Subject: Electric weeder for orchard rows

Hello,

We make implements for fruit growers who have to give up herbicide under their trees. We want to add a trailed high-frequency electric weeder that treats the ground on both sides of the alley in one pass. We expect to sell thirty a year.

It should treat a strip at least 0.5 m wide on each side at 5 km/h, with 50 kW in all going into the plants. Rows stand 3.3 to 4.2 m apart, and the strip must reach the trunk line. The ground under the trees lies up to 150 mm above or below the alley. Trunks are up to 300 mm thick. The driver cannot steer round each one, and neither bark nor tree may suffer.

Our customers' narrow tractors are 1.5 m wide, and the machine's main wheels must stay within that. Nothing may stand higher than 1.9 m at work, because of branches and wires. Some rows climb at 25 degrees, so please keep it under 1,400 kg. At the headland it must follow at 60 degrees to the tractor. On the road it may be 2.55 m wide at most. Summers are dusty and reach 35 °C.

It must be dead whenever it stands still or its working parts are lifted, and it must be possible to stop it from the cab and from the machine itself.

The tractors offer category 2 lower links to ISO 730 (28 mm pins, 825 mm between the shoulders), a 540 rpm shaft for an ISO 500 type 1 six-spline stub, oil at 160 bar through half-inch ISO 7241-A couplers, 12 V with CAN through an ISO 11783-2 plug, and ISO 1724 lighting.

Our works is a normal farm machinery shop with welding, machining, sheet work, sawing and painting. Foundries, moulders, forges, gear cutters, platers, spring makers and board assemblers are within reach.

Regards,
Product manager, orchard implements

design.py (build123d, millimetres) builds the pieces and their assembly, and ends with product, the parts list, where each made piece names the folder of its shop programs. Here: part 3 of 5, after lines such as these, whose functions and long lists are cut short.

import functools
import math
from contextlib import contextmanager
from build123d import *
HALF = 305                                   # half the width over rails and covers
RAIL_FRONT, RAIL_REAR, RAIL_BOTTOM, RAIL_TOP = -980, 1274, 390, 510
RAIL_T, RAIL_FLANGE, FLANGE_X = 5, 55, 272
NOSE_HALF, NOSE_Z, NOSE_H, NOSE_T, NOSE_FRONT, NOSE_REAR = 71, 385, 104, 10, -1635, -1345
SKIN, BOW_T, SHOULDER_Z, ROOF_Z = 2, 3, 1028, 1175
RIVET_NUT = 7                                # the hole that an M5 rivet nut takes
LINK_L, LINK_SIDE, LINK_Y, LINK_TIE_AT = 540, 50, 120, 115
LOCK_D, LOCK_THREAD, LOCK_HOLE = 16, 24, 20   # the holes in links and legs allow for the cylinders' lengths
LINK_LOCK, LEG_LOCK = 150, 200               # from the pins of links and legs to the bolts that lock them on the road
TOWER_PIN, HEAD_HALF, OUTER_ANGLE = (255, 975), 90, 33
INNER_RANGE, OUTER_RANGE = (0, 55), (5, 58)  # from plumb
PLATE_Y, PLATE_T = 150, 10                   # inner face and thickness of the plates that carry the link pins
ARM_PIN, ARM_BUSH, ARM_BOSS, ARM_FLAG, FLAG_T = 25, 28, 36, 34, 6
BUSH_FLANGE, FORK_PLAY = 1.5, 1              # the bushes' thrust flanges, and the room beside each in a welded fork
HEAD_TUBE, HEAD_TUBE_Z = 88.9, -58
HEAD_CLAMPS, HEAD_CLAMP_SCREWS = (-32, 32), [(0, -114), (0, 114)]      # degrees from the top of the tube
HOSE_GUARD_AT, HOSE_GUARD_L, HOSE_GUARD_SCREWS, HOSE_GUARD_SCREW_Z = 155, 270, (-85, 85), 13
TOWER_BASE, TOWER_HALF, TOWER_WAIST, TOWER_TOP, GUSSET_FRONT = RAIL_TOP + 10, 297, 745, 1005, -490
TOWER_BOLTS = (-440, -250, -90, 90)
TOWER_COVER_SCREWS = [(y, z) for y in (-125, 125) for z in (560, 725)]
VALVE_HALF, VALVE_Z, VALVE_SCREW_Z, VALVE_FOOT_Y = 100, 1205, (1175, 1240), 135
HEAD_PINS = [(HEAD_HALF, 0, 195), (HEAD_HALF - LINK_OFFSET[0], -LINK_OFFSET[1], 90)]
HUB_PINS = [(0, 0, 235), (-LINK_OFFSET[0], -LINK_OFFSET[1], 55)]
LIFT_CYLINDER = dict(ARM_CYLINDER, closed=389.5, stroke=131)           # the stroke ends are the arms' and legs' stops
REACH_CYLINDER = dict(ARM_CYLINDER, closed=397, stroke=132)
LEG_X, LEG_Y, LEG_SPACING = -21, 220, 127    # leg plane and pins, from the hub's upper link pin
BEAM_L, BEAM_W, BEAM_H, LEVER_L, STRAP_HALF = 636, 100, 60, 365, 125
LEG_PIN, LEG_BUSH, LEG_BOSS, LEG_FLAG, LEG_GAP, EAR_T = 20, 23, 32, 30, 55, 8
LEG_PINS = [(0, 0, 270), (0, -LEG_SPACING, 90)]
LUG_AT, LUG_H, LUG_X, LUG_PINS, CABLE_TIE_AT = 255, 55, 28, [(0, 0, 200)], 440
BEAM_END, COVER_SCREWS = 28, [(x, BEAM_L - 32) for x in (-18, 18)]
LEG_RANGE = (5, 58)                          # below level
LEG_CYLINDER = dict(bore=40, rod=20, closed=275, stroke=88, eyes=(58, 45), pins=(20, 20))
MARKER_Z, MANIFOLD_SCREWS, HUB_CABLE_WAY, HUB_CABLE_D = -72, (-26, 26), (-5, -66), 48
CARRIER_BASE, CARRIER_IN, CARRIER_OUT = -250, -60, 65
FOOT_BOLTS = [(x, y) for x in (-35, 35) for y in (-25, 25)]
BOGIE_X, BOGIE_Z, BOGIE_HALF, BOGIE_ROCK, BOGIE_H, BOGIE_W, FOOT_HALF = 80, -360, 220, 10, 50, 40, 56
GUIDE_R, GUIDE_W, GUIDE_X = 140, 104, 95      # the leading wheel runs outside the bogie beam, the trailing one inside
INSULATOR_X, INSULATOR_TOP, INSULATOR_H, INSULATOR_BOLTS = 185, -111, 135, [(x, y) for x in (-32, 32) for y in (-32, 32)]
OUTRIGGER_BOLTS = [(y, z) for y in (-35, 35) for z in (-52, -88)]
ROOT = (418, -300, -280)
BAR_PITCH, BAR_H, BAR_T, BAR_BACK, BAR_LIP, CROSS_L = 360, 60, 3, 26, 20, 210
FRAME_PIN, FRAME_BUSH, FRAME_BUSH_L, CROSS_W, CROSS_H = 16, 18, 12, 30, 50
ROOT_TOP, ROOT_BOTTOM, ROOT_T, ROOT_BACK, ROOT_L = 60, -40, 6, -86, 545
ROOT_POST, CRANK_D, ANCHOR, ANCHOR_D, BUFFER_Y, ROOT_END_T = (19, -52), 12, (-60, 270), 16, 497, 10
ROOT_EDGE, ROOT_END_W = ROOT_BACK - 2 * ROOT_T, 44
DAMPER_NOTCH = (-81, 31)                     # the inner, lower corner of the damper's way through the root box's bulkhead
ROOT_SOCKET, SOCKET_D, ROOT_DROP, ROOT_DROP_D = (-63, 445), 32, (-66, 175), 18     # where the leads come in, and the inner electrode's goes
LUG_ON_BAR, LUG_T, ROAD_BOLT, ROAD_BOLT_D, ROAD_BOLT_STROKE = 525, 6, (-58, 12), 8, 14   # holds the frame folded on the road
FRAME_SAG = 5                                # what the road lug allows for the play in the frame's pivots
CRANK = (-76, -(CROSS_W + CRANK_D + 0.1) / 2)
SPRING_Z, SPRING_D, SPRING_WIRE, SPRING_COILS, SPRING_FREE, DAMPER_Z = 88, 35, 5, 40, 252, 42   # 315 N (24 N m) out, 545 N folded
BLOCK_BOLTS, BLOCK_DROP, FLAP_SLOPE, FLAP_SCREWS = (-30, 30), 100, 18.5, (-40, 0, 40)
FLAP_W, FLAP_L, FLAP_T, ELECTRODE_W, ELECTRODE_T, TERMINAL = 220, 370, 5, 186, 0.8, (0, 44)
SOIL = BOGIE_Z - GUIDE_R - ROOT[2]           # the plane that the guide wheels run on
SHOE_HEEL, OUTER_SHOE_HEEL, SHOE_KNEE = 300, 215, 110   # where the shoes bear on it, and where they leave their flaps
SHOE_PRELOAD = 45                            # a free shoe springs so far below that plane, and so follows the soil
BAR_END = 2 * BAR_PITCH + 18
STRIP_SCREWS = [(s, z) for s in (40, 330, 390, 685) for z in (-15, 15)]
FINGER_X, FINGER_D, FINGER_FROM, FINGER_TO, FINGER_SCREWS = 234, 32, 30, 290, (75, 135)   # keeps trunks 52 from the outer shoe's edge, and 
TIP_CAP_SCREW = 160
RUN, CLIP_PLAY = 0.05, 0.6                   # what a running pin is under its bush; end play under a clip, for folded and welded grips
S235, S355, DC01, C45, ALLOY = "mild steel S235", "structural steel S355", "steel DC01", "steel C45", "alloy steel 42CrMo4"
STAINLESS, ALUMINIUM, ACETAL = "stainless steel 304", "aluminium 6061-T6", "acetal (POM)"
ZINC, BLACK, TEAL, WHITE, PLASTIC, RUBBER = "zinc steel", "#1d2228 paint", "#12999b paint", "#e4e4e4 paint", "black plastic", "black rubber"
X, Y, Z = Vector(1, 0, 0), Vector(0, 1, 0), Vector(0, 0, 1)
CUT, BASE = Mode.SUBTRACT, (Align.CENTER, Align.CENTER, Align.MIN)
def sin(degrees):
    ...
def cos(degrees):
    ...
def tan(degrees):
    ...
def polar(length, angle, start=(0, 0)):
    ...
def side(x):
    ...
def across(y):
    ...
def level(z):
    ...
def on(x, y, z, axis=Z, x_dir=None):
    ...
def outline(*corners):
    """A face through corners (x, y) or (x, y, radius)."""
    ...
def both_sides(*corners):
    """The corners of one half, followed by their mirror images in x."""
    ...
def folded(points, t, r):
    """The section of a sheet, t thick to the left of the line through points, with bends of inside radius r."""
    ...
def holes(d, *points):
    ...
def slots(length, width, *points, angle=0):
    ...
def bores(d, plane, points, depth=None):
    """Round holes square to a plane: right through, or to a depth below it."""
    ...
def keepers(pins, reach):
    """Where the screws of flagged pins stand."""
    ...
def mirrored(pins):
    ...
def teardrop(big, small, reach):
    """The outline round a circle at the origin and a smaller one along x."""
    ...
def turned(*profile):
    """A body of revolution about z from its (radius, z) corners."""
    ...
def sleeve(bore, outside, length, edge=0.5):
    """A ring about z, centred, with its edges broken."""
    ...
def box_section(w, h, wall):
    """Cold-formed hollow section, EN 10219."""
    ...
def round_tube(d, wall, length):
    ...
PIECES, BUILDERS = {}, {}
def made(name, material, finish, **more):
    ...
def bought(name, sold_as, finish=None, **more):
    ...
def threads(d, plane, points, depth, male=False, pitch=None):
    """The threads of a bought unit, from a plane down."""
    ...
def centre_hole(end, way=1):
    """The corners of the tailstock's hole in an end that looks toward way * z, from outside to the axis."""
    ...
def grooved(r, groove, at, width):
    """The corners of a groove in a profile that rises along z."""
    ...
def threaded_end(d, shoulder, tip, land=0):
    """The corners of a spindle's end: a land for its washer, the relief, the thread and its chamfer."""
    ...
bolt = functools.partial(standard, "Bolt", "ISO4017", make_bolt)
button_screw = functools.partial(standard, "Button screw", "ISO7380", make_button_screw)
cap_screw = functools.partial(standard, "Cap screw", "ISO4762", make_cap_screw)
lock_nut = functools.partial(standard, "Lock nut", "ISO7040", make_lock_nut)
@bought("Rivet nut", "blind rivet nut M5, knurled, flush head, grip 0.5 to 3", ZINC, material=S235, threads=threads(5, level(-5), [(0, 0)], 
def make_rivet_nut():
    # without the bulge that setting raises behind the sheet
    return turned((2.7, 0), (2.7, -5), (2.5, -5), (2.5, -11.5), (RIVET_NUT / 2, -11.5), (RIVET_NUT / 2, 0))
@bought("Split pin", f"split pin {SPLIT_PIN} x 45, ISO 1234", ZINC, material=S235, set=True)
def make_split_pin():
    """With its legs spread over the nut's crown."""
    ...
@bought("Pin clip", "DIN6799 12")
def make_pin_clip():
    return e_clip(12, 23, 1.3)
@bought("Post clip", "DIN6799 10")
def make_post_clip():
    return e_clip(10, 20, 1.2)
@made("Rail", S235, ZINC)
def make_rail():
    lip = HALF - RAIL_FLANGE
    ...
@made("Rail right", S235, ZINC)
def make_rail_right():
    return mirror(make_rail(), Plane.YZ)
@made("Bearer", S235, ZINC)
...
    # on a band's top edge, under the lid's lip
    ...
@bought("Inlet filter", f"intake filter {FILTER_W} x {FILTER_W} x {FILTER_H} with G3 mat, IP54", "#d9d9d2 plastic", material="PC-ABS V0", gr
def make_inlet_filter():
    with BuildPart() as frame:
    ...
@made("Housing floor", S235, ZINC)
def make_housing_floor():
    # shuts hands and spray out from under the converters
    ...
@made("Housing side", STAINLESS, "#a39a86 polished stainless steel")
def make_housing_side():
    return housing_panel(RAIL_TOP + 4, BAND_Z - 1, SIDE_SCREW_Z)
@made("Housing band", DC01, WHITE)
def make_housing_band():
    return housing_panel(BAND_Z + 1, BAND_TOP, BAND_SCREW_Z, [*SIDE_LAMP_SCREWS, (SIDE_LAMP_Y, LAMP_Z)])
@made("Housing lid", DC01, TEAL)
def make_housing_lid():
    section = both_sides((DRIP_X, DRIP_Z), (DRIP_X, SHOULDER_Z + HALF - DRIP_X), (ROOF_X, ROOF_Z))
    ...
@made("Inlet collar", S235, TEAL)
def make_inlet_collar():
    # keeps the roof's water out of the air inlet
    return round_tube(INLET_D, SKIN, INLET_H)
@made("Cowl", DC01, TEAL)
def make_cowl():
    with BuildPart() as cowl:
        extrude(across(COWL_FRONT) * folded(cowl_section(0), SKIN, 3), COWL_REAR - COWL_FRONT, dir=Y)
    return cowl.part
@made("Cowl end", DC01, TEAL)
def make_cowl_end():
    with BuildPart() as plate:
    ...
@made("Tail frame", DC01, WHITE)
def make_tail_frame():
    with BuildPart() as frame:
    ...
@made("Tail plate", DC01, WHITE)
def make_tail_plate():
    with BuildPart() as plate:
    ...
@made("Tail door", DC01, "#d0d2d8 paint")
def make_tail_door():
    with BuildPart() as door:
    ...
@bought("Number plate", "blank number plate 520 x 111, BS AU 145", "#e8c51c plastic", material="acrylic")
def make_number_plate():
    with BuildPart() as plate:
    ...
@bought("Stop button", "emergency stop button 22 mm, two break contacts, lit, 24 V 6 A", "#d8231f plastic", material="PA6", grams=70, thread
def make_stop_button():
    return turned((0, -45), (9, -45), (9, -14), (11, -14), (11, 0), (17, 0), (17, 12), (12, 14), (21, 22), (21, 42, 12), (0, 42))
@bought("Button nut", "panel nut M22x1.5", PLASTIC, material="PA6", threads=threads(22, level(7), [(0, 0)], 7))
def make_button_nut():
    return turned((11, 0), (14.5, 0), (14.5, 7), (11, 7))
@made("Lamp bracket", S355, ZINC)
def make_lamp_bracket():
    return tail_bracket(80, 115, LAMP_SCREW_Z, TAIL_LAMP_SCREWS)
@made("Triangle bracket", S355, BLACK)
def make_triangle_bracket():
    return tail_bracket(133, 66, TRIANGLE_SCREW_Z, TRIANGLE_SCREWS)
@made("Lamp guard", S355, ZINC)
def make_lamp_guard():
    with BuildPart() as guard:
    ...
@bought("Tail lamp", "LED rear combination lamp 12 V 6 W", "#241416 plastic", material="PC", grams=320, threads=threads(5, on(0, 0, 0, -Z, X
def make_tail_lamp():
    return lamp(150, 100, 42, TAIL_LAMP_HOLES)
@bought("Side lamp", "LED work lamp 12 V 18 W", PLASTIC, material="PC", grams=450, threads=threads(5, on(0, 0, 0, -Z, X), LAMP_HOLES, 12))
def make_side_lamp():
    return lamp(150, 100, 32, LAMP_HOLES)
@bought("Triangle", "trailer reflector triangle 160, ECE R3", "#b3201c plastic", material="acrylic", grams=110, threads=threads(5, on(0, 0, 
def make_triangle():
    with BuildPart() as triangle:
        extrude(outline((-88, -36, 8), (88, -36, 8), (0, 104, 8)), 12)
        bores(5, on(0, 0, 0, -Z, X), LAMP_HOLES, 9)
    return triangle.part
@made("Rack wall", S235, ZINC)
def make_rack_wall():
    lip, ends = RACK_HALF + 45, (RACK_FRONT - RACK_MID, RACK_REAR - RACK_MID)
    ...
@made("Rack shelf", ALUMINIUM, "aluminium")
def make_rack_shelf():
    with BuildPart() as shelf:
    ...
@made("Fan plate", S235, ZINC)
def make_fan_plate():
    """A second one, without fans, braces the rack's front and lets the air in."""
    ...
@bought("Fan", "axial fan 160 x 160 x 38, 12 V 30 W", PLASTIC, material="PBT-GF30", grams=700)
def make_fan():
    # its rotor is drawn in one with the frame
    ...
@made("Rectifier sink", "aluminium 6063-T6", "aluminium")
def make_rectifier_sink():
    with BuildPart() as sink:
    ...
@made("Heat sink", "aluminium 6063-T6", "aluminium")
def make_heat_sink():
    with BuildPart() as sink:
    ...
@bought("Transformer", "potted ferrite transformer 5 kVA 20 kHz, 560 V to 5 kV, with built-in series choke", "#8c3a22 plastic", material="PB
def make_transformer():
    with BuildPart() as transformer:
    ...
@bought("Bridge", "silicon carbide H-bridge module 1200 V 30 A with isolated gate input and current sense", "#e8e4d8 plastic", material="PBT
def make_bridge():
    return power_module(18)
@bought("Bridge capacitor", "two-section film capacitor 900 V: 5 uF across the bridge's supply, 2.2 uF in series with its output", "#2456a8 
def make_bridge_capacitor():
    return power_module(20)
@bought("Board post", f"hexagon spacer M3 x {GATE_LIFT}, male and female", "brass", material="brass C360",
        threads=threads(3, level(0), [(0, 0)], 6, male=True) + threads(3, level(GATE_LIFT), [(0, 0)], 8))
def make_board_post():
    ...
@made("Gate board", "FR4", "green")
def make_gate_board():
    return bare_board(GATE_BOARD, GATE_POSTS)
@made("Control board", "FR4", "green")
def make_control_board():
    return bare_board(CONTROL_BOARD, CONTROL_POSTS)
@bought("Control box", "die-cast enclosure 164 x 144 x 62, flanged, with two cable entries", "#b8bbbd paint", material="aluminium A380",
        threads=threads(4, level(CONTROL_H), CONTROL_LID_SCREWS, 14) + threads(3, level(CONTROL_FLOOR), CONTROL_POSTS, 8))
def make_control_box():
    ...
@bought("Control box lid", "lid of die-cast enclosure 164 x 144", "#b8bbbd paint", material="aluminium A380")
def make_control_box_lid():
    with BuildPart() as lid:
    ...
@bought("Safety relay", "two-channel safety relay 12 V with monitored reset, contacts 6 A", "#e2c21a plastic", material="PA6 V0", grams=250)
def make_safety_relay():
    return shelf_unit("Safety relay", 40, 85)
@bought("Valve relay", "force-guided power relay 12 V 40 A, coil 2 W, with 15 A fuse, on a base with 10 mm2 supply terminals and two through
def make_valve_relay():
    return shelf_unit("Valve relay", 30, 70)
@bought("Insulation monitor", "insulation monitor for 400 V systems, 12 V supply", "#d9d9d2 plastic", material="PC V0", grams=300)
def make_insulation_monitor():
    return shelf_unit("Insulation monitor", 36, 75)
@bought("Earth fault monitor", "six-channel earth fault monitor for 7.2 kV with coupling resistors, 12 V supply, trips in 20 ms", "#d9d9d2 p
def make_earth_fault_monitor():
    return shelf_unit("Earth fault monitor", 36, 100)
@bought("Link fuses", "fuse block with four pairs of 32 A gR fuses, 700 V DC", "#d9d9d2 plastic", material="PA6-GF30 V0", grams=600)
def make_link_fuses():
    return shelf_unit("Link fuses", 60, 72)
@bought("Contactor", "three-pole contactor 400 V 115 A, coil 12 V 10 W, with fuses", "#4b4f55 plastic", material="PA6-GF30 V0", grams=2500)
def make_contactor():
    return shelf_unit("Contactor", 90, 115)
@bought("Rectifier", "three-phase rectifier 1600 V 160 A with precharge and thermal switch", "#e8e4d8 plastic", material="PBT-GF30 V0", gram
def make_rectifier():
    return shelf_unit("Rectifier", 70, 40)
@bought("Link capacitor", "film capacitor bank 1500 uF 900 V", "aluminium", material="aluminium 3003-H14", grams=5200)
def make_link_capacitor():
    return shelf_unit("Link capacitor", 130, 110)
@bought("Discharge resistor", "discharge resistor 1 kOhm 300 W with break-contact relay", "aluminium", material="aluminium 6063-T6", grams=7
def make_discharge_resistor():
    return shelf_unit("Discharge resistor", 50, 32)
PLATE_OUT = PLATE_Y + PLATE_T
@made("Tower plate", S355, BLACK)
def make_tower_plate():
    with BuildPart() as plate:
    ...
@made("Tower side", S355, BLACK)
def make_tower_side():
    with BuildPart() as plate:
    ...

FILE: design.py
@made("Tower foot", S355, BLACK)
def make_tower_foot():
    with BuildPart() as plate:
        with BuildSketch():
            add(outline((HALF - RAIL_FLANGE, GUSSET_FRONT, 5), (HALF - SKIN, GUSSET_FRONT), (HALF - SKIN, PLATE_OUT), (HALF - RAIL_FLANGE, PLATE_OUT, 5)))
            holes(11, *[(FLANGE_X, y) for y in TOWER_BOLTS])
        extrude(amount=(TOWER_BASE - RAIL_TOP) / 2, both=True)
    return plate.part


VALVE_FEET = [(x, VALVE_FOOT_Y) for x in (-28, 28)]


@made("Tower top", S355, BLACK)
def make_tower_top():
    with BuildPart() as plate:
        with BuildSketch():
            RectangleRounded(220, 2 * PLATE_OUT, 8)
            holes(8, *[(x, s * y) for x, y in VALVE_FEET for s in (-1, 1)])
            with Locations((0, 0)):
                RectangleRounded(150, 140, 25, mode=CUT)
        extrude(amount=4, both=True)
    return plate.part


@made("Tower cover", STAINLESS, "stainless steel")
def make_tower_cover():
    with BuildPart() as cover:
        with BuildSketch():
            add(outline(*both_sides((142, 546, 6), (142, 740, 6))))
            holes(5.5, *TOWER_COVER_SCREWS)
        extrude(amount=SKIN / 2, both=True)
    return cover.part


@made("Valve bracket", S235, ZINC)
def make_valve_bracket():
    with BuildPart() as bracket:
        extrude(side(0) * folded([(VALVE_HALF, 1270), (VALVE_HALF, TOWER_TOP + 8), (VALVE_FOOT_Y + 18, TOWER_TOP + 8)], 4, 4), 50, both=True)
        bores(9, across(0), [(0, z) for z in VALVE_SCREW_Z])
        bores(9, level(0), VALVE_FEET)
    return bracket.part


VALVE_SECTIONS, VALVE_PORT_Z = [45 * k - 67.5 for k in range(4)], 73
SECTION_PORTS = [(16, -11), (39, 11)]        # G1/4, staggered to give a spanner room
VALVE_PORTS = [(s * x, at + y) for s in (-1, 1) for x, y in SECTION_PORTS for at in VALVE_SECTIONS]
VALVE_SCREWS = [(0, z - VALVE_Z) for z in VALVE_SCREW_Z]


@bought("Valve block", "CAN valve manifold, 175 bar, eight solenoid sections 12 V 1.2 A with load-holding checks, four of them with float and a 200 bar port relief", "aluminium", material=ALUMINIUM, grams=11000,
        threads=threads(8, across(-VALVE_HALF), VALVE_SCREWS, 16) + threads(8, on(0, VALVE_HALF, 0, Y, -X), VALVE_SCREWS, 16))
def make_valve_block():
    with BuildPart() as block:
        Box(100, 2 * VALVE_HALF, 110)
        with Locations(*[on(0, y, -22, X) for y in VALVE_SECTIONS]):     # solenoids
            Cylinder(18, 210)
        with Locations(*[(x, y, 55) for x, y in VALVE_PORTS]):
            Cylinder(10, VALVE_PORT_Z - 55, align=BASE)
        bores(8, across(-VALVE_HALF), VALVE_SCREWS, 16)
        bores(8, on(0, VALVE_HALF, 0, Y, -X), VALVE_SCREWS, 16)
    return block.part


@made("Link tube", S355, BLACK)
def make_link_tube():
    with BuildPart() as tube:
        extrude(side(-LINK_SIDE / 2) * box_section(LINK_SIDE, LINK_SIDE, 3), LINK_L + LINK_SIDE)
        bores(ARM_BOSS, across(0), [(0, 0), (LINK_L, 0)])
        bores(LOCK_HOLE, across(0), [(LINK_LOCK, 0)])
        bores(RIVET_NUT, across(0), [(HOSE_GUARD_AT + x, HOSE_GUARD_SCREW_Z) for x in HOSE_GUARD_SCREWS])
    return tube.part


LINK_BOSS_L = 2 * (PLATE_Y - LINK_Y - BUSH_FLANGE - FORK_PLAY)


@made("Link boss", S355, BLACK)
def make_link_boss():
    return sleeve(ARM_BUSH, ARM_BOSS, LINK_BOSS_L)


def flanged_bush(bore, outside, flange, length):
    """z = 0 is the face of the boss that it is pressed into; the flange is as thick as the wall."""
    r, big, t = bore / 2, outside / 2, (outside - bore) / 2
    end = t - length
    return turned((r + 0.3, end), (big - 0.3, end), (big, end + 0.6), (big, 0), (flange / 2, 0), (flange / 2, t - 0.5), (flange / 2 - 0.5, t), (r + 0.5, t), (r, t - 0.5), (r, end + 0.3))


@bought("Link bush", "flanged composite bush 25x28x50, flange 35, ISO 3547", "bronze", material="phosphor bronze")
def make_link_bush():
    return flanged_bush(ARM_PIN, ARM_BUSH, 35, 50)


@made("Link tie", S355, BLACK)
def make_link_tie():
    with BuildPart() as tie:
        extrude(box_section(30, 30, 2), LINK_Y - LINK_SIDE / 2, both=True)
    return tie.part


@made("Hose guard", DC01, TEAL)
def make_hose_guard():
    half = LINK_SIDE / 2
    with BuildPart() as guard:
        extrude(side(0) * folded([(half - 7, half), (half - 7, half + 22), (-half - SKIN, half + 22), (-half - SKIN, 4)], SKIN, 5), HOSE_GUARD_L / 2, both=True)
        bores(5.5, across(0), [(x, HOSE_GUARD_SCREW_Z) for x in HOSE_GUARD_SCREWS])
        with BuildSketch(across(-half)):                  # notch for the tie
            RectangleRounded(2 * (HOSE_GUARD_AT - LINK_TIE_AT) + 44, 42, 4)
        extrude(amount=SKIN, mode=CUT)
    return guard.part


def flagged_pin(d, grip):
    """z = 0 is the face that the flag bears on; the flag is welded on the neck."""
    r = (d - RUN) / 2
    return turned((0, -grip), (r - 1.5, -grip), (r, 3 - grip), (r, 0), (d / 2 - 3, 0), (d / 2 - 3, FLAG_T + 1), (d / 2 - 4, FLAG_T + 2), (0, FLAG_T + 2))


def pin_flag(d, reach, screw):
    with BuildPart() as flag:
        with BuildSketch():
            add(teardrop(d / 2 + 5, screw + 3, reach))
            holes(d - 5.8, (0, 0))
            holes(screw + 1, (reach, 0))
        extrude(amount=FLAG_T / 2, both=True)
    return flag.part


@made("Arm pin", ALLOY, ZINC)
def make_arm_pin():
    return flagged_pin(ARM_PIN, 2 * PLATE_OUT)


@made("King pin", ALLOY, ZINC)
def make_king_pin():
    return flagged_pin(ARM_PIN, NOSE_H + 20)


@made("Arm pin flag", S235, ZINC)
def make_arm_pin_flag():
    return pin_flag(ARM_PIN, ARM_FLAG, 8)


@bought("Lock bolt", f"spring-loaded indexing plunger M{LOCK_THREAD}x2, steel pin {LOCK_D} x {ROAD_BOLT_STROKE}, with a rest position when drawn", ZINC, material=C45,
        threads=threads(LOCK_THREAD, level(0), [(0, 0)], ROOT_END_T, male=True, pitch=2))
def make_lock_bolt():
    with BuildPart() as body:
        with BuildSketch():
            RegularPolygon(18, 6, major_radius=False)
        extrude(amount=10)
        add(turned((0, -ROOT_END_T), (LOCK_THREAD / 2, -ROOT_END_T), (LOCK_THREAD / 2, 0), (14, 0), (14, 40), (0, 40)))
        Hole(LOCK_D / 2 + 0.05)
        bores(LOCK_D + 4.1, level(30), [(0, 0)], ROAD_BOLT_STROKE + 4)
    return body.part


@bought("Lock bolt pin", PIECES["Lock bolt"]["bought"], ZINC, material=C45)
def make_lock_bolt_pin():
    r, knob = LOCK_D / 2, 40 + ROAD_BOLT_STROKE
    return turned((0, -ROOT_END_T), (r - 2, -ROOT_END_T), (r, 2 - ROOT_END_T), *grooved(r, LOCK_D + 4, 26, 4), (r, knob), (12, knob), (12, knob + 22, 4), (0, knob + 22))


HEAD_LOCKS = [(-HEAD_HALF, -LINK_LOCK), polar(LINK_LOCK, OUTER_RANGE[0] - 90, (HEAD_HALF, 0))]      # road bolts of the inner and outer links


@made("Head plate", S355, BLACK)
def make_head_plate():
    with BuildPart() as plate:
        with BuildSketch():
            add(outline(*both_sides((126, -182, 24), (132, 26, 25))))
            holes(LOCK_THREAD, *HEAD_LOCKS)
            holes(HEAD_TUBE + 0.4, (0, HEAD_TUBE_Z))
            holes(ARM_PIN, *mirrored(HEAD_PINS))
            holes(8, *keepers(mirrored(HEAD_PINS), ARM_FLAG))
        extrude(amount=PLATE_T / 2, both=True)
    return plate.part


@made("Head tube", S355, BLACK)
def make_head_tube():
    with BuildPart() as tube:
        add(round_tube(HEAD_TUBE, 4, 2 * PLATE_OUT + 8))
        for angle in HEAD_CLAMPS:
            way = Vector(*polar(1, 90 + angle))
            bores(5, Plane(way * HEAD_TUBE / 2, x_dir=way.cross(Z), z_dir=way), HEAD_CLAMP_SCREWS, 6)
    return tube.part


@made("Head clamp", S235, ZINC)
def make_head_clamp():
    """Holds the leads down on the head's tube."""
    foot = HEAD_CLAMP_SCREWS[1][1]
    with BuildPart() as clamp:
        extrude(side(0) * folded(both_sides((-foot - 10, 0), (-foot + 12, 0), (-foot + 22, 15)), SKIN, 3), 10, both=True)
        bores(5.5, level(0), HEAD_CLAMP_SCREWS)
    return clamp.part


@made("Hub end", S355, BLACK)
def make_hub_end():
    with BuildPart() as plate:
        with BuildSketch():
            add(outline((LEG_X - LEG_GAP, -182), (LEG_X + LEG_GAP, -182), (LEG_X + LEG_GAP, 32), (LEG_X - LEG_GAP, 32)))
            holes(ARM_PIN, *HUB_PINS)
            holes(8, *keepers(HUB_PINS, ARM_FLAG))
            holes(HUB_CABLE_D, HUB_CABLE_WAY)
        extrude(amount=PLATE_T / 2, both=True)
    return plate.part


HUB_EAR = [(PLATE_Y, -182), (LEG_Y + 28, -182, 20), (LEG_Y + 28, 32, 26), (PLATE_Y, 32)]
HUB_LOCK = polar(LEG_LOCK, -LEG_RANGE[0], (LEG_Y, -LEG_SPACING))      # a raised leg's road bolt
HUB_LOCK_ARM = [(LEG_Y + 40, -182), (HUB_LOCK[0] + 26, HUB_LOCK[1] - 26, 20), (HUB_LOCK[0] + 26, HUB_LOCK[1] + 26, 20), (LEG_Y + 28, -85, 20)]


@made("Hub face", S355, BLACK)
def make_hub_face():
    pins = mirrored([(LEG_Y, z, way) for _, z, way in LEG_PINS])
    with BuildPart() as plate:
        with BuildSketch():
            add(outline(*both_sides((70, -125, 40), HUB_EAR[0], *HUB_LOCK_ARM, *HUB_EAR[2:], (PLATE_Y, -40, 8))))
            holes(LOCK_THREAD, *both_sides(HUB_LOCK))
            holes(LEG_PIN, *pins)
            holes(6, *keepers(pins, LEG_FLAG), *[(y, MARKER_Z) for y in MANIFOLD_SCREWS])
        extrude(amount=EAR_T / 2, both=True)
    return plate.part


@made("Hub ear", S355, BLACK)
def make_hub_ear():
    with BuildPart() as plate:
        with BuildSketch():
            add(outline(*HUB_EAR))
            holes(LEG_PIN, *[(LEG_Y, z) for _, z, _ in LEG_PINS])
        extrude(amount=EAR_T / 2, both=True)
    return plate.part


MANIFOLD_L, MANIFOLD_W, MANIFOLD_H, MANIFOLD_SUNK, FITTING_H = 70, 56, 50, 9, 10
MANIFOLD_DEPTHS = (12, 38)                   # of the two drillings that lead to each leg


def manifold_ports(s, k):
    """Where drilling k toward the end s has its two G1/4 fittings: on top, and on that end."""
    z = MANIFOLD_DEPTHS[k]
    return on(16 * s, MANIFOLD_W / 2, z, Y), on(s * MANIFOLD_L / 2, 15 - 30 * k, z, X * s)


@bought("Hub manifold", f"hydraulic junction block {MANIFOLD_L} x {MANIFOLD_W} x {MANIFOLD_H} with eight G1/4 fittings", "aluminium", material=ALUMINIUM, threads=threads(6, level(MANIFOLD_H), [(0, 0)], 14))
def make_hub_manifold():
    with BuildPart() as block:
        Box(MANIFOLD_L, MANIFOLD_W, MANIFOLD_H, align=BASE)
        for port in (port for s in (-1, 1) for k in (0, 1) for port in manifold_ports(s, k)):
            with BuildSketch(port):
                RegularPolygon(9.5, 6, major_radius=False)
            extrude(amount=FITTING_H)
        bores(6.6, level(0), [(y, 0) for y in MANIFOLD_SCREWS])
        bores(11, level(MANIFOLD_H), [(y, 0) for y in MANIFOLD_SCREWS], MANIFOLD_SUNK)
        bores(6, level(MANIFOLD_H), [(0, 0)], 14)
    return block.part


@bought("Side reflector", "round amber reflector 60 with M6 stud", "#e2601c plastic", material="acrylic", grams=25, threads=threads(6, level(0), [(0, 0)], 10, male=True))
def make_side_reflector():
    return turned((0, -10), (3, -10), (3, 0), (30, 0), (30, 10, 4), (0, 12))


def eye(pin, width, outside):
    """A cylinder's eye at the origin, about x."""
    with Locations(Plane.YZ):
        Cylinder(outside / 2, width)
        Cylinder(pin / 2, width, mode=CUT)


PISTON_L, BARREL_BASE, GLAND_L = 30, 40, 30
SENSOR_PLUG = (0, -34, 40)                   # the stroke sensor's angled M12 plug, opposite the ports


def cylinder_ports(bore, stroke, **_):
    return [(0, bore / 2 + 18, z) for z in (BARREL_BASE + 20, BARREL_BASE + PISTON_L + stroke - 10)]


def cylinder_barrel(bore, rod, closed, stroke, eyes, pins):
    """From the base eye along z."""
    gland = BARREL_BASE + PISTON_L + stroke
    with BuildPart() as barrel:
        add(turned((0, 14), (14, 14), (bore / 2 + 5, 28), (bore / 2 + 5, gland + 8), (bore / 2 + 7, gland + 8), (bore / 2 + 7, gland + GLAND_L), (rod / 2 + 0.05, gland + GLAND_L),
                   (rod / 2 + 0.05, gland), (bore / 2, gland), (bore / 2, BARREL_BASE), (0, BARREL_BASE)))
        eye(pins[0], eyes[0], pins[0] + 14)
        with Locations(*[on(*port, -Y) for port in cylinder_ports(bore, stroke)]):
            Cylinder(9, 16, align=BASE)
        with Locations(on(*SENSOR_PLUG, Y)):
            Cylinder(6, 12, align=BASE)
    return barrel.part


def cylinder_rod(bore, rod, closed, stroke, eyes, pins):
    """From the rod eye down z."""
    end = BARREL_BASE - closed
    with BuildPart() as piece:
        add(turned((0, end), (bore / 2 - 0.05, end), (bore / 2 - 0.05, end + PISTON_L), (rod / 2, end + PISTON_L), (rod / 2, -pins[1] / 2 - 2), (0, -pins[1] / 2 - 2)))
        eye(pins[1], eyes[1], pins[1] + 14)
    return piece.part


def cylinder_name(bore, rod, closed, stroke, **_):
    return f"double-acting hydraulic cylinder {bore}/{rod} x {stroke}, {closed} closed, 210 bar, with hose-burst valves in its ports and a CAN stroke sensor"


@bought("Arm cylinder", cylinder_name(**LIFT_CYLINDER), BLACK, material=S355)
def make_arm_cylinder():
    return cylinder_barrel(**LIFT_CYLINDER)

@bought("Arm cylinder rod", PIECES["Arm cylinder"]["bought"], "chrome", material=C45)
def make_arm_cylinder_rod():
    return cylinder_rod(**LIFT_CYLINDER)


@bought("Reach cylinder", cylinder_name(**REACH_CYLINDER), BLACK, material=S355)
def make_reach_cylinder():
    return cylinder_barrel(**REACH_CYLINDER)


@bought("Reach cylinder rod", PIECES["Reach cylinder"]["bought"], "chrome", material=C45)
def make_reach_cylinder_rod():
    return cylinder_rod(**REACH_CYLINDER)


# ---------------------------------------------------------------- legs: x across, y along, z up
LEG_BOSS_L, SHORT_BOSS_L = 2 * (LEG_GAP - BUSH_FLANGE - FORK_PLAY), 22


@bought("Leg cylinder", cylinder_name(**LEG_CYLINDER), BLACK, material=S355)
def make_leg_cylinder():
    return cylinder_barrel(**LEG_CYLINDER)


@bought("Leg cylinder rod", PIECES["Leg cylinder"]["bought"], "chrome", material=C45)
def make_leg_cylinder_rod():
    return cylinder_rod(**LEG_CYLINDER)


BEAM_PINS = (0, BEAM_L / 2, BEAM_L)


@made("Leg beam", S355, BLACK)
def make_leg_beam():
    with BuildPart() as beam:
        extrude(across(-BEAM_END) * box_section(BEAM_W, BEAM_H, 3), BEAM_L + 2 * BEAM_END, dir=Y)
        bores(LEG_BOSS, side(0), [(y, 0) for y in BEAM_PINS])
        bores(LOCK_HOLE, side(0), [(LEG_LOCK, 0)])
        bores(RIVET_NUT, level(BEAM_H / 2), COVER_SCREWS, 3)
    return beam.part


@made("Beam cover", DC01, BLACK)
def make_beam_cover():
    end, top = BEAM_L + BEAM_END + 2, BEAM_H / 2
    with BuildPart() as cover:
        extrude(side(0) * folded([(end - 80, top), (end, top), (end, 4 - top)], SKIN, 2), BEAM_W / 2 - 3, both=True)
        bores(5.5, level(0), COVER_SCREWS)
    return cover.part


@made("Leg boss", S355, BLACK)
def make_leg_boss():
    return sleeve(LEG_BUSH, LEG_BOSS, LEG_BOSS_L)


@made("Rod boss", S355, ZINC)
def make_rod_boss():
    return sleeve(LEG_BUSH, LEG_BOSS, LEG_BOSS_L)


@made("Lever boss", S355, BLACK)
def make_lever_boss():
    return sleeve(LEG_BUSH, LEG_BOSS, SHORT_BOSS_L)


@bought("Leg bush", "flanged composite bush 20x23x21.5, flange 30, ISO 3547", "bronze", material="phosphor bronze")
def make_leg_bush():
    return flanged_bush(LEG_PIN, LEG_BUSH, 30, 21.5)


@made("Cylinder lug", S355, BLACK)
def make_cylinder_lug():
    rise = LUG_H - BEAM_H / 2
    with BuildPart() as lug:
        with BuildSketch():
            add(outline((-58, -rise), (36, -rise), (18, 20, 19), (-26, 20, 19)))
            holes(LEG_PIN, *LUG_PINS)
            holes(6, *keepers(LUG_PINS, LEG_FLAG))
        extrude(amount=EAR_T / 2, both=True)
    return lug.part


@bought("Cable tie", "cable tie 12 x 450", PLASTIC, material="PA6", flexible=True)
def make_cable_tie():
    # round a leg's beam and its cables; without its lock
    inside = outline(*both_sides((BEAM_W / 2, -BEAM_H / 2, 6))[::-1], (BEAM_W / 2, 66, 6), (30, 66, 6), (-BEAM_W / 2, 43, 4))
    with BuildPart() as tie:
        with BuildSketch():
            add(inside)
            offset(amount=1.6)
            add(inside, mode=CUT)
        extrude(amount=6, both=True)
    return tie.part


@made("Lever", S355, BLACK)
def make_lever():
    start, end = LEG_BOSS / 2, LEVER_L - LEG_BOSS / 2
    with BuildPart() as lever:
        with BuildSketch():
            add(outline(*both_sides((30, 262, 26), (30, start), (51, start), (51, 200, 100), (40, end))))
            add(outline(*both_sides((22, 280, 9), (27, end - 16, 9))), mode=CUT)
        extrude(amount=5, both=True)
    return lever.part


@made("Leg rod", S355, ZINC)
def make_leg_rod():
    with BuildPart() as rod:
        extrude(across(LEG_BOSS / 2) * box_section(40, 20, 2), LEVER_L - LEG_BOSS, dir=Y)
    return rod.part


@made("Strap", S355, ZINC)
def make_strap():
    end = STRAP_HALF + 16
    with BuildPart() as strap:
        with BuildSketch():
            add(outline((0, -30, 400), (end, -14, 14), (end, 14, 14), (0, 30, 400), (-end, 14, 14), (-end, -14, 14)))
            holes(10.5, (-STRAP_HALF, 0), (0, 0), (STRAP_HALF, 0))
            slots(80, 18, (-STRAP_HALF / 2, 0), (STRAP_HALF / 2, 0))
        extrude(amount=3, both=True)
    return strap.part


@made("Strap pin", ALLOY, ZINC)
def make_strap_pin():
    r = (LEG_PIN - RUN) / 2
    half = [(0, LEG_GAP - 26), (5, LEG_GAP - 26), (5, LEG_GAP), (r - 1, LEG_GAP), (r, LEG_GAP - 1)]
    return turned(*half, *((a, -b) for a, b in reversed(half)))


@made("Leg pin", ALLOY, ZINC)
def make_leg_pin():
    return flagged_pin(LEG_PIN, 2 * (LEG_GAP + EAR_T))


@made("Leg pin flag", S235, ZINC)
def make_leg_pin_flag():
    return pin_flag(LEG_PIN, LEG_FLAG, 6)


# ---------------------------------------------------------------- carriers
CARRIER_TUBE = (CARRIER_OUT - 20, -60)
FOOT_TOP, FOOT_T = CARRIER_BASE - 10, 8
BOGIE_BOSS_L = BOGIE_W + 3
BOGIE_GAP = BOGIE_BOSS_L / 2 + BUSH_FLANGE + FORK_PLAY
FOOT_SHOULDER = BOGIE_Z + 45                 # the foot falls away outward, so that 60 mm of air (IEC 61936, 7.2 kV) part it from the frame's hanger


@made("Carrier side", S355, BLACK)
def make_carrier_side():
    with BuildPart() as plate:
        with BuildSketch():
            add(outline((CARRIER_IN, CARRIER_BASE), (CARRIER_OUT + 5, CARRIER_BASE), (CARRIER_OUT + 5, -36, 28), (32, -30, 6), (28, 30, 28), (-30, 30, 28), (CARRIER_IN, -35, 20)))
            with Locations((0, -195)):
                RectangleRounded(64, 56, 12, mode=CUT)
            holes(LEG_PIN, *LEG_PINS)
            holes(6, *keepers(LEG_PINS, LEG_FLAG))
            holes(8, *OUTRIGGER_BOLTS)
        extrude(amount=EAR_T / 2, both=True)
    return plate.part


@made("Carrier web", S355, BLACK)
def make_carrier_web():
    with BuildPart() as plate:
        with BuildSketch():
            add(outline(*both_sides((LEG_GAP, CARRIER_BASE), (LEG_GAP, -82))))
            with Locations((0, -135)):
                RectangleRounded(86, 72, 10, mode=CUT)
            slots(70, 22, (0, -215))
        extrude(amount=3, both=True)
    return plate.part


@made("Carrier brow", S355, BLACK)
def make_carrier_brow():
    return round_tube(48.3, 3, 2 * LEG_GAP)


@made("Carrier base", S355, BLACK)
def make_carrier_base():
    with BuildPart() as plate:
        with BuildSketch():
            add(outline(*both_sides((LEG_GAP + EAR_T, CARRIER_IN, 3), (LEG_GAP + EAR_T, CARRIER_OUT + 5, 3))))
            holes(10, *FOOT_BOLTS)
        extrude(amount=5, both=True)
    return plate.part


@made("Foot plate", S355, ZINC)
def make_foot_plate():
    with BuildPart() as plate:
        with BuildSketch():
            RectangleRounded(2 * (LEG_GAP + EAR_T) - 2, 2 * FOOT_HALF + 12, 4)
            holes(11, *FOOT_BOLTS)
        extrude(amount=FOOT_T / 2, both=True)
    return plate.part


@made("Foot gusset", S355, ZINC)
def make_foot_gusset():
    """The roof of its notch stops the bogie."""
    top, roof = FOOT_TOP - FOOT_T, BOGIE_Z + BOGIE_H / 2 / cos(BOGIE_ROCK) + FOOT_HALF * tan(BOGIE_ROCK)
    near, far = BOGIE_X - BOGIE_GAP, BOGIE_X + BOGIE_GAP
    with BuildPart() as plate:
        extrude(outline((-60, top), (-60, top - 12, 5), (near - 10, BOGIE_Z + 15), (near, BOGIE_Z + 15), (near, roof), (far, roof), (far, BOGIE_Z + 15), (far + EAR_T, BOGIE_Z + 15),
                        (far + EAR_T, FOOT_SHOULDER, 8), (near + 4, top)), 3, both=True)
    return plate.part


BOGIE_PINS = [(0, BOGIE_Z, 90)]


def foot_cheek(top, keeper):
    with BuildPart() as plate:
        with BuildSketch():
            add(outline(*both_sides((24, BOGIE_Z - 26, 20), (FOOT_HALF - 6, BOGIE_Z + 15), (FOOT_HALF - 6, top))))
            holes(LEG_PIN, *BOGIE_PINS)
            if keeper:
                holes(6, *keepers(BOGIE_PINS, LEG_FLAG))
        extrude(amount=EAR_T / 2, both=True)
    return plate.part


@made("Foot cheek", S355, ZINC)
def make_foot_cheek():
    return foot_cheek(FOOT_TOP - FOOT_T, keeper=True)


@made("Foot outer cheek", S355, ZINC)
def make_foot_outer_cheek():
    return foot_cheek(FOOT_SHOULDER - 4, keeper=False)


@made("Bogie pin", ALLOY, ZINC)
def make_bogie_pin():
    """It also joins a leg cylinder's rod to its lugs."""
    return flagged_pin(LEG_PIN, 2 * (BOGIE_GAP + EAR_T))


@made("Bogie beam", S355, BLACK)
def make_bogie_beam():
    with BuildPart() as beam:
        extrude(across(0) * box_section(BOGIE_W, BOGIE_H, 3), BOGIE_HALF + 32, both=True)
        bores(LEG_BOSS, side(0), [(-BOGIE_HALF, 0), (0, 0), (BOGIE_HALF, 0)])
    return beam.part


@made("Bogie boss", S355, BLACK)
def make_bogie_boss():
    return sleeve(LEG_BUSH, LEG_BOSS, BOGIE_BOSS_L)


GUIDE_HUB = 76
GUIDE_SHOULDER = GUIDE_X - 50


@made("Guide axle", S355, ZINC)
def make_guide_axle():
    """The journal carries both bearings, and ends just inside the outer one."""
    neck, r, journal = GUIDE_SHOULDER + GUIDE_HUB - 0.5, LEG_BOSS / 2, 12.49
    return turned((0, -42), (r - 3, -42), (r, -39), (r, GUIDE_SHOULDER), (journal, GUIDE_SHOULDER), (journal, neck - 1), (journal - 1, neck), *threaded_end(20, neck, neck + 34, 1))


GUIDE_WASHER_T = 8


@bought("Guide washer", f"washer DIN 7349 M20, 21x44x{GUIDE_WASHER_T}", ZINC, material=S235)
def make_guide_washer():
    return turned((10.5, 0), (22, 0), (22, GUIDE_WASHER_T), (10.5, GUIDE_WASHER_T))


@bought("Guide wheel", "gauge wheel 280 x 104, rubber on steel, with two ball bearings 6205", "#232323 rubber", material="rubber NR", grams=4200)
def make_guide_wheel():
    half = GUIDE_W / 2
    rim = [(92, 3), (96, half - 8), (104, half - 6), (106, half - 1), (GUIDE_R - 3, half + 1, 20), (GUIDE_R, 6)]
    with BuildPart() as wheel:
        add(turned((18.1, 24), (32, 24), (34, 3), *rim, *((c[0], -c[1], *c[2:]) for c in reversed(rim)), (34, -3), (32, -48), (18.1, -48)))
        with PolarLocations(70, 6):                       # bolts of the split rim
            Cylinder(7, 18)
    return wheel.part


@bought("Guide wheel sleeve", PIECES["Guide wheel"]["bought"], "steel", material="bearing steel 100Cr6", grams=300)
def make_guide_wheel_sleeve():
    return turned((12.5, -50), (21, -50), (21, -48.2), (18, -48.2), (18, 24.2), (21, 24.2), (21, GUIDE_HUB - 50), (12.5, GUIDE_HUB - 50))


OUTRIGGER_X = LEG_GAP + EAR_T + 12


@made("Outrigger flange", S355, BLACK)
def make_outrigger_flange():
    with BuildPart() as plate:
        with BuildSketch():
            add(outline(*both_sides((60, INSULATOR_TOP), (60, -34, 10))))
            holes(9, *OUTRIGGER_BOLTS)
        extrude(amount=6, both=True)
    return plate.part


@made("Outrigger disc", S355, BLACK)
def make_outrigger_disc():
    with BuildPart() as plate:
        with BuildSketch():
            Circle(108)
            with Locations((OUTRIGGER_X - INSULATOR_X, 0)):
                Rectangle(60, 120, align=(Align.MIN, Align.CENTER))
            holes(11, *INSULATOR_BOLTS)
            holes(8, (0, 0))
        extrude(amount=5, both=True)
    return plate.part


@made("Outrigger rib", S355, BLACK)
def make_outrigger_rib():
    foot = INSULATOR_TOP + 10
    with BuildPart() as rib:
        with BuildSketch():
            add(outline((OUTRIGGER_X, foot), (INSULATOR_X + 88, foot), (INSULATOR_X + 88, foot + 24, 12), (OUTRIGGER_X + 50, -42, 40), (OUTRIGGER_X, -42)))
            slots(70, 16, (INSULATOR_X - 20, foot + 22))
        extrude(amount=3, both=True)
    return rib.part


@bought("Insulator", "epoxy post insulator 24 kV, 150 x 135, four M10 inserts each end", "#35222a plastic", material="bakelite", grams=2700,
        threads=threads(10, level(0), INSULATOR_BOLTS, 20) + threads(10, on(0, 0, -INSULATOR_H, -Z, X), INSULATOR_BOLTS, 20))
def make_insulator():
    sheds = [c for k in range(5) for c in ((58, -12 - 23 * k), (78, -20 - 23 * k), (78, -25 - 23 * k), (58, -28 - 23 * k))]
    with BuildPart() as insulator:
        add(turned((0, 0), (58, 0), *sheds, (58, -INSULATOR_H), (0, -INSULATOR_H)))
        bores(10, level(0), INSULATOR_BOLTS, 20)
        bores(10, on(0, 0, -INSULATOR_H, -Z, X), INSULATOR_BOLTS, 20)
    return insulator.part


SKIRT_H = 122


@made("Insulator skirt", "PC", "clear")
def make_insulator_skirt():
    return round_tube(200, 3, SKIRT_H)


@bought("Warning lamp", "LED warning lamp 12 V 3 W on an M8 post", PLASTIC, material="PC", grams=160, threads=threads(8, level(0), [(0, 0)], 10, male=True))
def make_warning_lamp():
    with BuildPart() as unit:
        add(turned((0, -10), (4, -10), (4, 0), (12, 0), (12, 56), (0, 56)))
        with BuildSketch(on(0, 0, 72, Y, X)):
            SlotOverall(84, 38)
        extrude(amount=18, both=True)
        with Locations(*[on(x, 0, 72, Y) for x in (-24, 0, 24)]):
            Cylinder(9, 42)
    return unit.part

# ---------------------------------------------------------------- electrode frames
def root_plate(*cuts):
    with BuildPart() as plate:
        with BuildSketch():
            add(outline((ROOT_EDGE, ROOT_L, 4), (ROOT_EDGE, -6, 6), (-42, -6, 12), (-12, -84, 28), (48, -84, 28), (48, 10, 30), (-40, 80, 60), (-40, ROOT_L, 4)))
            holes(FRAME_PIN + 0.3, (0, 0))
            for d, place in cuts:
                holes(d, place)
        extrude(amount=ROOT_T / 2, both=True)
    return plate.part


@made("Root top", S355, ZINC)
def make_root_top():
    return root_plate((CRANK_D + 0.3, ANCHOR), (SOCKET_D + 0.5, ROOT_SOCKET))


@made("Root bottom", S355, ZINC)
def make_root_bottom():
    return root_plate((ANCHOR_D + 0.3, ANCHOR), (ROOT_DROP_D, ROOT_DROP))


@made("Root back", S355, ZINC)
def make_root_back():
    front = CROSS_W / 2 + ROOT_END_T
    with BuildPart() as plate:
        with BuildSketch():
            add(outline((front, ROOT_BOTTOM), (ROOT_L, ROOT_BOTTOM), (ROOT_L, ROOT_TOP), (front, ROOT_TOP)))
            slots(60, 16, (70, 20), (430, -20))
            holes(9, (BUFFER_Y, 0))
        extrude(amount=ROOT_T / 2, both=True)
    return plate.part


@made("Root bulkhead", S355, ZINC)
def make_root_bulkhead():
    # the root link is welded all round to its face, and it leads the frame's weight into the box's top and bottom; behind the crank
    outer, (x, z) = ROOT_BACK + ROOT_END_W, DAMPER_NOTCH
    with BuildPart() as plate:
        with BuildSketch():
            add(outline((ROOT_EDGE, ROOT_BOTTOM), (outer, ROOT_BOTTOM), (outer, z), (x, z, 10), (x, ROOT_TOP), (ROOT_EDGE, ROOT_TOP)))
        extrude(amount=ROOT_END_T / 2, both=True)
    return plate.part


@made("Root end", S355, ZINC)
def make_root_end():
    with BuildPart() as plate:
        with BuildSketch():
            add(outline((ROOT_BACK, ROOT_BOTTOM), (ROOT_BACK + ROOT_END_W, ROOT_BOTTOM), (ROOT_BACK + ROOT_END_W, ROOT_TOP), (ROOT_BACK, ROOT_TOP)))
            holes(12, ROAD_BOLT)
        extrude(amount=ROOT_END_T / 2, both=True)
    return plate.part


@made("Road lug", S355, ZINC)
def make_road_lug():
    """On the rear bar's back; the road bolt passes through it when the frame is folded, and its slot takes up the frame's sag."""
    x, z = ROAD_BOLT
    with BuildPart() as lug:
        with BuildSketch():
            add(outline((BAR_BACK, z - 32), (12 - x, z - 12, 10), (12 - x, z + 12 + FRAME_SAG, 10), (BAR_BACK, z + 12)))
            slots(ROAD_BOLT_D + 1 + FRAME_SAG, ROAD_BOLT_D + 1, (-x, z + FRAME_SAG / 2), angle=90)
        extrude(amount=LUG_T / 2, both=True)
    return lug.part


@bought("Road bolt", f"spring-loaded indexing plunger M12, pin {ROAD_BOLT_D} x {ROAD_BOLT_STROKE}, with a rest position when drawn", ZINC, material=S235, threads=threads(12, level(0), [(0, 0)], ROOT_END_T, male=True))
def make_road_bolt():
    with BuildPart() as body:
        with BuildSketch():
            RegularPolygon(8.5, 6, major_radius=False)
        extrude(amount=10)
        add(turned((0, -ROOT_END_T), (6, -ROOT_END_T), (6, 40), (0, 40)))
        Hole(ROAD_BOLT_D / 2 + 0.05)
        bores(ROAD_BOLT_D + 2.1, level(30), [(0, 0)], ROAD_BOLT_STROKE + 4)
    return body.part


@bought("Road bolt pin", PIECES["Road bolt"]["bought"], "stainless steel", material=STAINLESS)
def make_road_bolt_pin():
    r, knob = ROAD_BOLT_D / 2, 40 + ROAD_BOLT_STROKE
    return turned((0, -ROOT_END_T), (r - 1, -ROOT_END_T), (r, 1 - ROOT_END_T), *grooved(r, ROAD_BOLT_D + 2, 26, 4), (r, knob), (6, knob), (6, knob + 22, 2), (0, knob + 22))


SOCKET_BELOW, PLUG_H = 22, 34


@bought("Frame socket", "three-pole high-voltage connector 10 kV 5 A, IP67, bayonet, screened, panel socket M32 and plug", "#b9bcc0 plastic", material="PBT-GF30 V0", grams=90,
        threads=threads(SOCKET_D, level(0), [(0, 0)], SOCKET_BELOW, male=True))
def make_frame_socket():
    r = SOCKET_D / 2
    return turned((0, -SOCKET_BELOW), (r, -SOCKET_BELOW), (r, 0), (r + 3, 0), (r + 3, 3), (r - 3, 3), (r - 3, 14), (0, 14))


@bought("Frame plug", PIECES["Frame socket"]["bought"], "#f07818 plastic", material="PBT-GF30 V0", grams=80)
def make_frame_plug():
    r = SOCKET_D / 2
    return turned((r - 3, 3), (r + 1, 3), (r + 1, 18), (r - 2, 20), (r - 3, PLUG_H), (0, PLUG_H), (0, 14), (r - 3, 14))


@bought("Socket nut", "panel nut M32x1.5", ZINC, material="brass C360", threads=threads(SOCKET_D, level(5), [(0, 0)], 5))
def make_socket_nut():
    return turned((SOCKET_D / 2, 0), (SOCKET_D / 2 + 3.5, 0), (SOCKET_D / 2 + 3.5, 5), (SOCKET_D / 2, 5))


@made("Root post", S235, ZINC)
def make_root_post():
    return round_tube(48.3, 3, ROOT_TOP - ROOT_BOTTOM)


@made("Root hanger", S355, ZINC)
def make_root_hanger():
    """From the insulator's axis."""
    reach = ROOT[0] + ROOT_BACK - ROOT_T - INSULATOR_X
    with BuildPart() as plate:
        with BuildSketch():
            add(outline((reach, -85), (reach, 85), (-57, 54, 50), (-57, -54, 50)))
            holes(11, *INSULATOR_BOLTS)
        extrude(amount=5, both=True)
    return plate.part


def cross_bar(start):
    with BuildPart() as bar:
        extrude(side(start) * outline(*both_sides((CROSS_W / 2, -CROSS_H / 2), (CROSS_W / 2, CROSS_H / 2))), CROSS_L + 15 - start)
        bores(FRAME_BUSH, level(0), [(0, 0), (CROSS_L, 0)])
        bores(9, level(0), [(CROSS_L / 2 + x, 0) for x in BLOCK_BOLTS])
    return bar.part


@made("Root link", S235, ZINC)
def make_root_link():
    return cross_bar(ROOT_BACK - ROOT_T)


@made("Cross link", ALUMINIUM, "aluminium")
def make_cross_link():
    with BuildPart() as link:
        add(cross_bar(-15))
        bores(8, level(0), [(TIP_CAP_SCREW, 0)])
    return link.part


@bought("Frame bush", f"flanged composite bush {FRAME_PIN}x{FRAME_BUSH}x{FRAME_BUSH_L}, flange 24, ISO 3547", "bronze", material="phosphor bronze")
def make_frame_bush():
    # runs without grease; inside the cross links
    return flanged_bush(FRAME_PIN, FRAME_BUSH, 24, FRAME_BUSH_L)


BAR_PINS = [(k * BAR_PITCH, 0) for k in range(3)]


def bar_channel(hand, start):
    """A channel along x with its back toward hand * y."""
    corners = [(-hand * BAR_LIP, -hand * BAR_H / 2), (hand * BAR_BACK, -hand * BAR_H / 2), (hand * BAR_BACK, hand * BAR_H / 2), (-hand * BAR_LIP, hand * BAR_H / 2)]
    with BuildPart() as bar:
        extrude(side(start) * folded(corners, BAR_T, 3), BAR_END - start)
        bores(FRAME_PIN, level(0), BAR_PINS)
    return bar.part


BAR_WINDOWS, BAR_WINDOW = (92, 285, 425, 640), (96, 32)     # lined with grommets


@made("Rear bar", S235, ZINC)
def make_rear_bar():
    with BuildPart() as bar:
        add(bar_channel(1, -18))
        extrude(outline((-30, 18), (26, 18, 3), (26, 40), (-30, 40)), BAR_H, both=True, mode=CUT)      # the fork that takes the root link
        with BuildSketch(across(0)):
            with Locations(*[(x, 0) for x in BAR_WINDOWS]):
                SlotOverall(*BAR_WINDOW)
        extrude(amount=-40, mode=CUT)
    return bar.part


@made("Front bar", S235, ZINC)
def make_front_bar():
    with BuildPart() as bar:
        add(bar_channel(-1, -24))
        bores(RIVET_NUT, across(0), STRIP_SCREWS)
    return bar.part


@made("Rubbing strip", "HDPE", PLASTIC)
def make_rubbing_strip():
    with BuildPart() as strip:
        with BuildSketch():
            add(outline((24, -28), (BAR_END, -28), (BAR_END, 28), (24, 28)))
            holes(6, *STRIP_SCREWS)
        extrude(amount=4, both=True)
    return strip.part


CRANK_R, CRANK_ANGLE = math.hypot(*CRANK), math.degrees(math.atan2(CRANK[1], CRANK[0]))


@made("Crank", S355, ZINC)
def make_crank():
    with BuildPart() as crank:
        with BuildSketch():
            add(teardrop(19, 13, CRANK_R))
            holes(FRAME_PIN + 0.5, (0, 0))
            holes(CRANK_D, (CRANK_R, 0))
        extrude(amount=3, both=True)
    return crank.part


EYE_H, HOOK_GROOVE = 12, 9
CRANK_POST_D = CRANK_D + 0.06
POST_COLLAR_Z, ANCHOR_CLIP_Z, POST_TOP = DAMPER_Z + EYE_H / 2 + 0.3, ROOT_TOP + ROOT_T + CLIP_PLAY, SPRING_Z + 12


@made("Crank post", S355, ZINC)
def make_crank_post():
    """Plain below the spring's hook, which bends it at every trunk."""
    r = CRANK_POST_D / 2
    return turned((0, -75), (r - 1, -75), (r, -74), *grooved(r, HOOK_GROOVE, SPRING_Z - 3, 6), (r, POST_TOP - 1), (r - 1, POST_TOP), (0, POST_TOP))


@bought("Post collar", f"two-piece clamp collar {CRANK_D} x 28 x 8", ZINC, material=C45)
def make_post_collar():
    # keeps the damper's eye on the crank post; drawn as one ring without its two screws
    return sleeve(CRANK_POST_D, 28, 8)


@made("Anchor pin", S355, ZINC)
def make_anchor_pin():
    r, head, shoulder = CRANK_D / 2, ROOT_BOTTOM - ROOT_T, DAMPER_Z - EYE_H / 2 - 0.2
    return turned((0, head - 4), (14, head - 4), (14, head), (ANCHOR_D / 2, head), (ANCHOR_D / 2, shoulder), (r, shoulder),
                  *grooved(r, 10, ANCHOR_CLIP_Z, 1.25), *grooved(r, HOOK_GROOVE, SPRING_Z - 3, 6), (r, POST_TOP - 1), (r - 1, POST_TOP), *centre_hole(POST_TOP))


def clipped_pin(head, head_h, grip):
    r = (FRAME_PIN - RUN) / 2
    return turned(*reversed(centre_hole(-grip - 6, -1)), (r - 1, -grip - 6), (r, -grip - 5), *grooved(r, 12, -grip - CLIP_PLAY - 1.35, 1.35), (r, 0), (head / 2, 0), (head / 2, head_h - 1.5), (head / 2 - 1.5, head_h), (0, head_h))


ROOT_GRIP = ROOT_TOP - ROOT_BOTTOM + 2 * ROOT_T


@made("Frame pin", STAINLESS, "#8f97a6 stainless steel")
def make_frame_pin():
    return clipped_pin(40, 5, BAR_H)


@made("Root pin", STAINLESS, "stainless steel")
def make_root_pin():
    return clipped_pin(24, 8, ROOT_GRIP)


SPRING_SPAN = math.dist(CRANK, ANCHOR)
SPRING_L = SPRING_SPAN + HOOK_GROOVE + SPRING_WIRE


@made("Return spring", "spring steel", ZINC)
def make_return_spring():
    with BuildPart() as spring:
        add(turned((SPRING_D / 2 - SPRING_WIRE, 0), (SPRING_D / 2, 0), (SPRING_D / 2, SPRING_L), (SPRING_D / 2 - SPRING_WIRE, SPRING_L)))
        with Locations((0, 0, 0), (0, 0, SPRING_L)):      # where the posts pass through its hooks
            Box(CRANK_D + 2, SPRING_D + 2, 2 * (CRANK_D + 2), mode=CUT)
    return spring.part


DAMPER_BODY, DAMPER_STROKE = 190, 50


@bought("Damper", f"hydraulic damper 18/8, stroke {DAMPER_STROKE}, 600 N", "steel", material=S235, grams=220)
def make_damper():
    with BuildPart() as body:
        add(turned((0, 8), (5, 8), (9, 16), (9, DAMPER_BODY), (4.05, DAMPER_BODY), (4.05, DAMPER_BODY - 10), (7.5, DAMPER_BODY - 10), (7.5, DAMPER_BODY - 20 - DAMPER_STROKE), (0, DAMPER_BODY - 20 - DAMPER_STROKE)))
        eye(CRANK_D + 0.2, EYE_H, 22)
    return body.part


@bought("Damper rod", PIECES["Damper"]["bought"], "chrome", material=C45, grams=60)
def make_damper_rod():
    end = DAMPER_BODY - 16 - DAMPER_STROKE - SPRING_SPAN
    with BuildPart() as rod:
        add(turned((0, end), (7.45, end), (7.45, end + 10), (4, end + 10), (4, -8), (0, -8)))
        eye(CRANK_D + 0.2, EYE_H, 22)
    return rod.part


BUFFER_L = -BAR_BACK - ROOT_BACK


@bought("Buffer", f"rubber buffer 40 x {BUFFER_L} with M8 stud", RUBBER, material="rubber NR", threads=threads(8, level(0), [(0, 0)], 18, male=True))
def make_buffer():
    return turned((0, -18), (4, -18), (4, 0), (20, 0), (16, BUFFER_L, 4), (0, BUFFER_L))


CAP_TOP, CAP_T, CAP_HALF = CROSS_H / 2 + 3, 3, 36


@made("Link cap", S235, ZINC)
def make_link_cap():
    with BuildPart() as cap:
        extrude(side(0) * folded([(CAP_HALF, -CROSS_H / 2), (CAP_HALF, CAP_TOP), (-CAP_HALF, CAP_TOP), (-CAP_HALF, -CROSS_H / 2)], CAP_T, 3), 48, both=True)
        extrude(level(CAP_TOP - CAP_T) * outline(*both_sides((48, -28), (66, -14, 6), (66, 14, 6), (48, 28))), CAP_T)
        bores(9, level(0), [(x, 0) for x in BLOCK_BOLTS])
    return cap.part


@made("Tip cap", S355, ZINC)
def make_tip_cap():
    """The outer link's cap, whose wing carries the finger."""
    x, last = FINGER_X - CROSS_L / 2, FINGER_SCREWS[-1] + 15
    with BuildPart() as cap:
        extrude(side(0) * folded([(0, CAP_TOP), (-CAP_HALF, CAP_TOP), (-CAP_HALF, -CROSS_H / 2)], CAP_T, 3), 48, both=True)
        extrude(level(CAP_TOP - CAP_T) * outline((48, -28), (66, -14, 6), (66, 42, 10), (x + 10, 42, 5), (x + 10, last, 5), (x - 12, last, 10), (-48, CAP_HALF, 10), (-66, 14, 6), (-66, -14, 6), (-48, -28)), CAP_T)
        bores(9, level(0), [(u, 0) for u in (*BLOCK_BOLTS, TIP_CAP_SCREW - CROSS_L / 2)])
        bores(6.6, level(0), [(x, y) for y in FINGER_SCREWS])
    return cap.part


@made("Tip cap right", S355, ZINC)
def make_tip_cap_right():
    return mirror(make_tip_cap(), Plane.YZ)


FLAP_SEAT = Plane((0, 0, -BLOCK_DROP), x_dir=X, z_dir=(0, sin(FLAP_SLOPE), cos(FLAP_SLOPE)))
BLOCK_W, BLOCK_T = 110, 50


@made("Electrode block", ACETAL, PLASTIC)
def make_electrode_block():
    half, lean = BLOCK_T / 2, BLOCK_T / 2 * tan(FLAP_SLOPE)
    with BuildPart() as block:
        extrude(side(0) * outline((-half, lean - BLOCK_DROP), (half, -lean - BLOCK_DROP), (half, -CROSS_H / 2), (-half, -CROSS_H / 2)), BLOCK_W / 2, both=True)
        bores(8, level(-CROSS_H / 2), [(x, 0) for x in BLOCK_BOLTS], 26)
        bores(6, FLAP_SEAT.offset(22), [(x, 0) for x in FLAP_SCREWS], 23)
    return block.part


@made("Flap", "rubber EPDM", "#3a3839 rubber")
def make_flap():
    with BuildPart() as flap:
        with BuildSketch():
            add(outline((-FLAP_W / 2, -34, 8), (FLAP_W / 2, -34, 60), (FLAP_W / 2, FLAP_L, 45), (-FLAP_W / 2, FLAP_L, 20)))
            holes(7, *[(x, 0) for x in FLAP_SCREWS])
            holes(19, TERMINAL)
        extrude(amount=FLAP_T / 2, both=True)
    return flap.part


def shoe_heel(y):
    """A point of the soil, along and below the flap's underside."""
    heel = FLAP_SEAT.offset(-FLAP_T).to_local_coords(Vector(0, y, SOIL))
    return heel.Y, heel.Z + ELECTRODE_T


def shoe_set(y):
    """The degrees by which a shoe's knee is bent further than it sits."""
    return round(math.degrees(SHOE_PRELOAD / math.dist((SHOE_KNEE, 0), shoe_heel(y))))


def shoe(y, toe, toe_angle):
    # a spring strip that trails under its flap; drawn as level soil holds it at work
    heel = shoe_heel(y)
    with BuildPart() as electrode:
        extrude(side(0) * folded([polar(toe, toe_angle, heel), heel, (SHOE_KNEE, 0), (-20, 0)], ELECTRODE_T, 8), ELECTRODE_W / 2, both=True)
        for s in (-1, 1):
            extrude(outline((s * BLOCK_W / 2, -30), (s * BLOCK_W / 2, 30, 40), (s * ELECTRODE_W / 2, 90), (s * ELECTRODE_W / 2, -30)), 5, both=True, mode=CUT)
        bores(6.6, level(0), [(x, 0) for x in FLAP_SCREWS] + [TERMINAL])
    return electrode.part


@made("Electrode", "stainless spring steel 301", "stainless steel", flexible=True)
def make_electrode():
    return shoe(SHOE_HEEL, 24, 28)
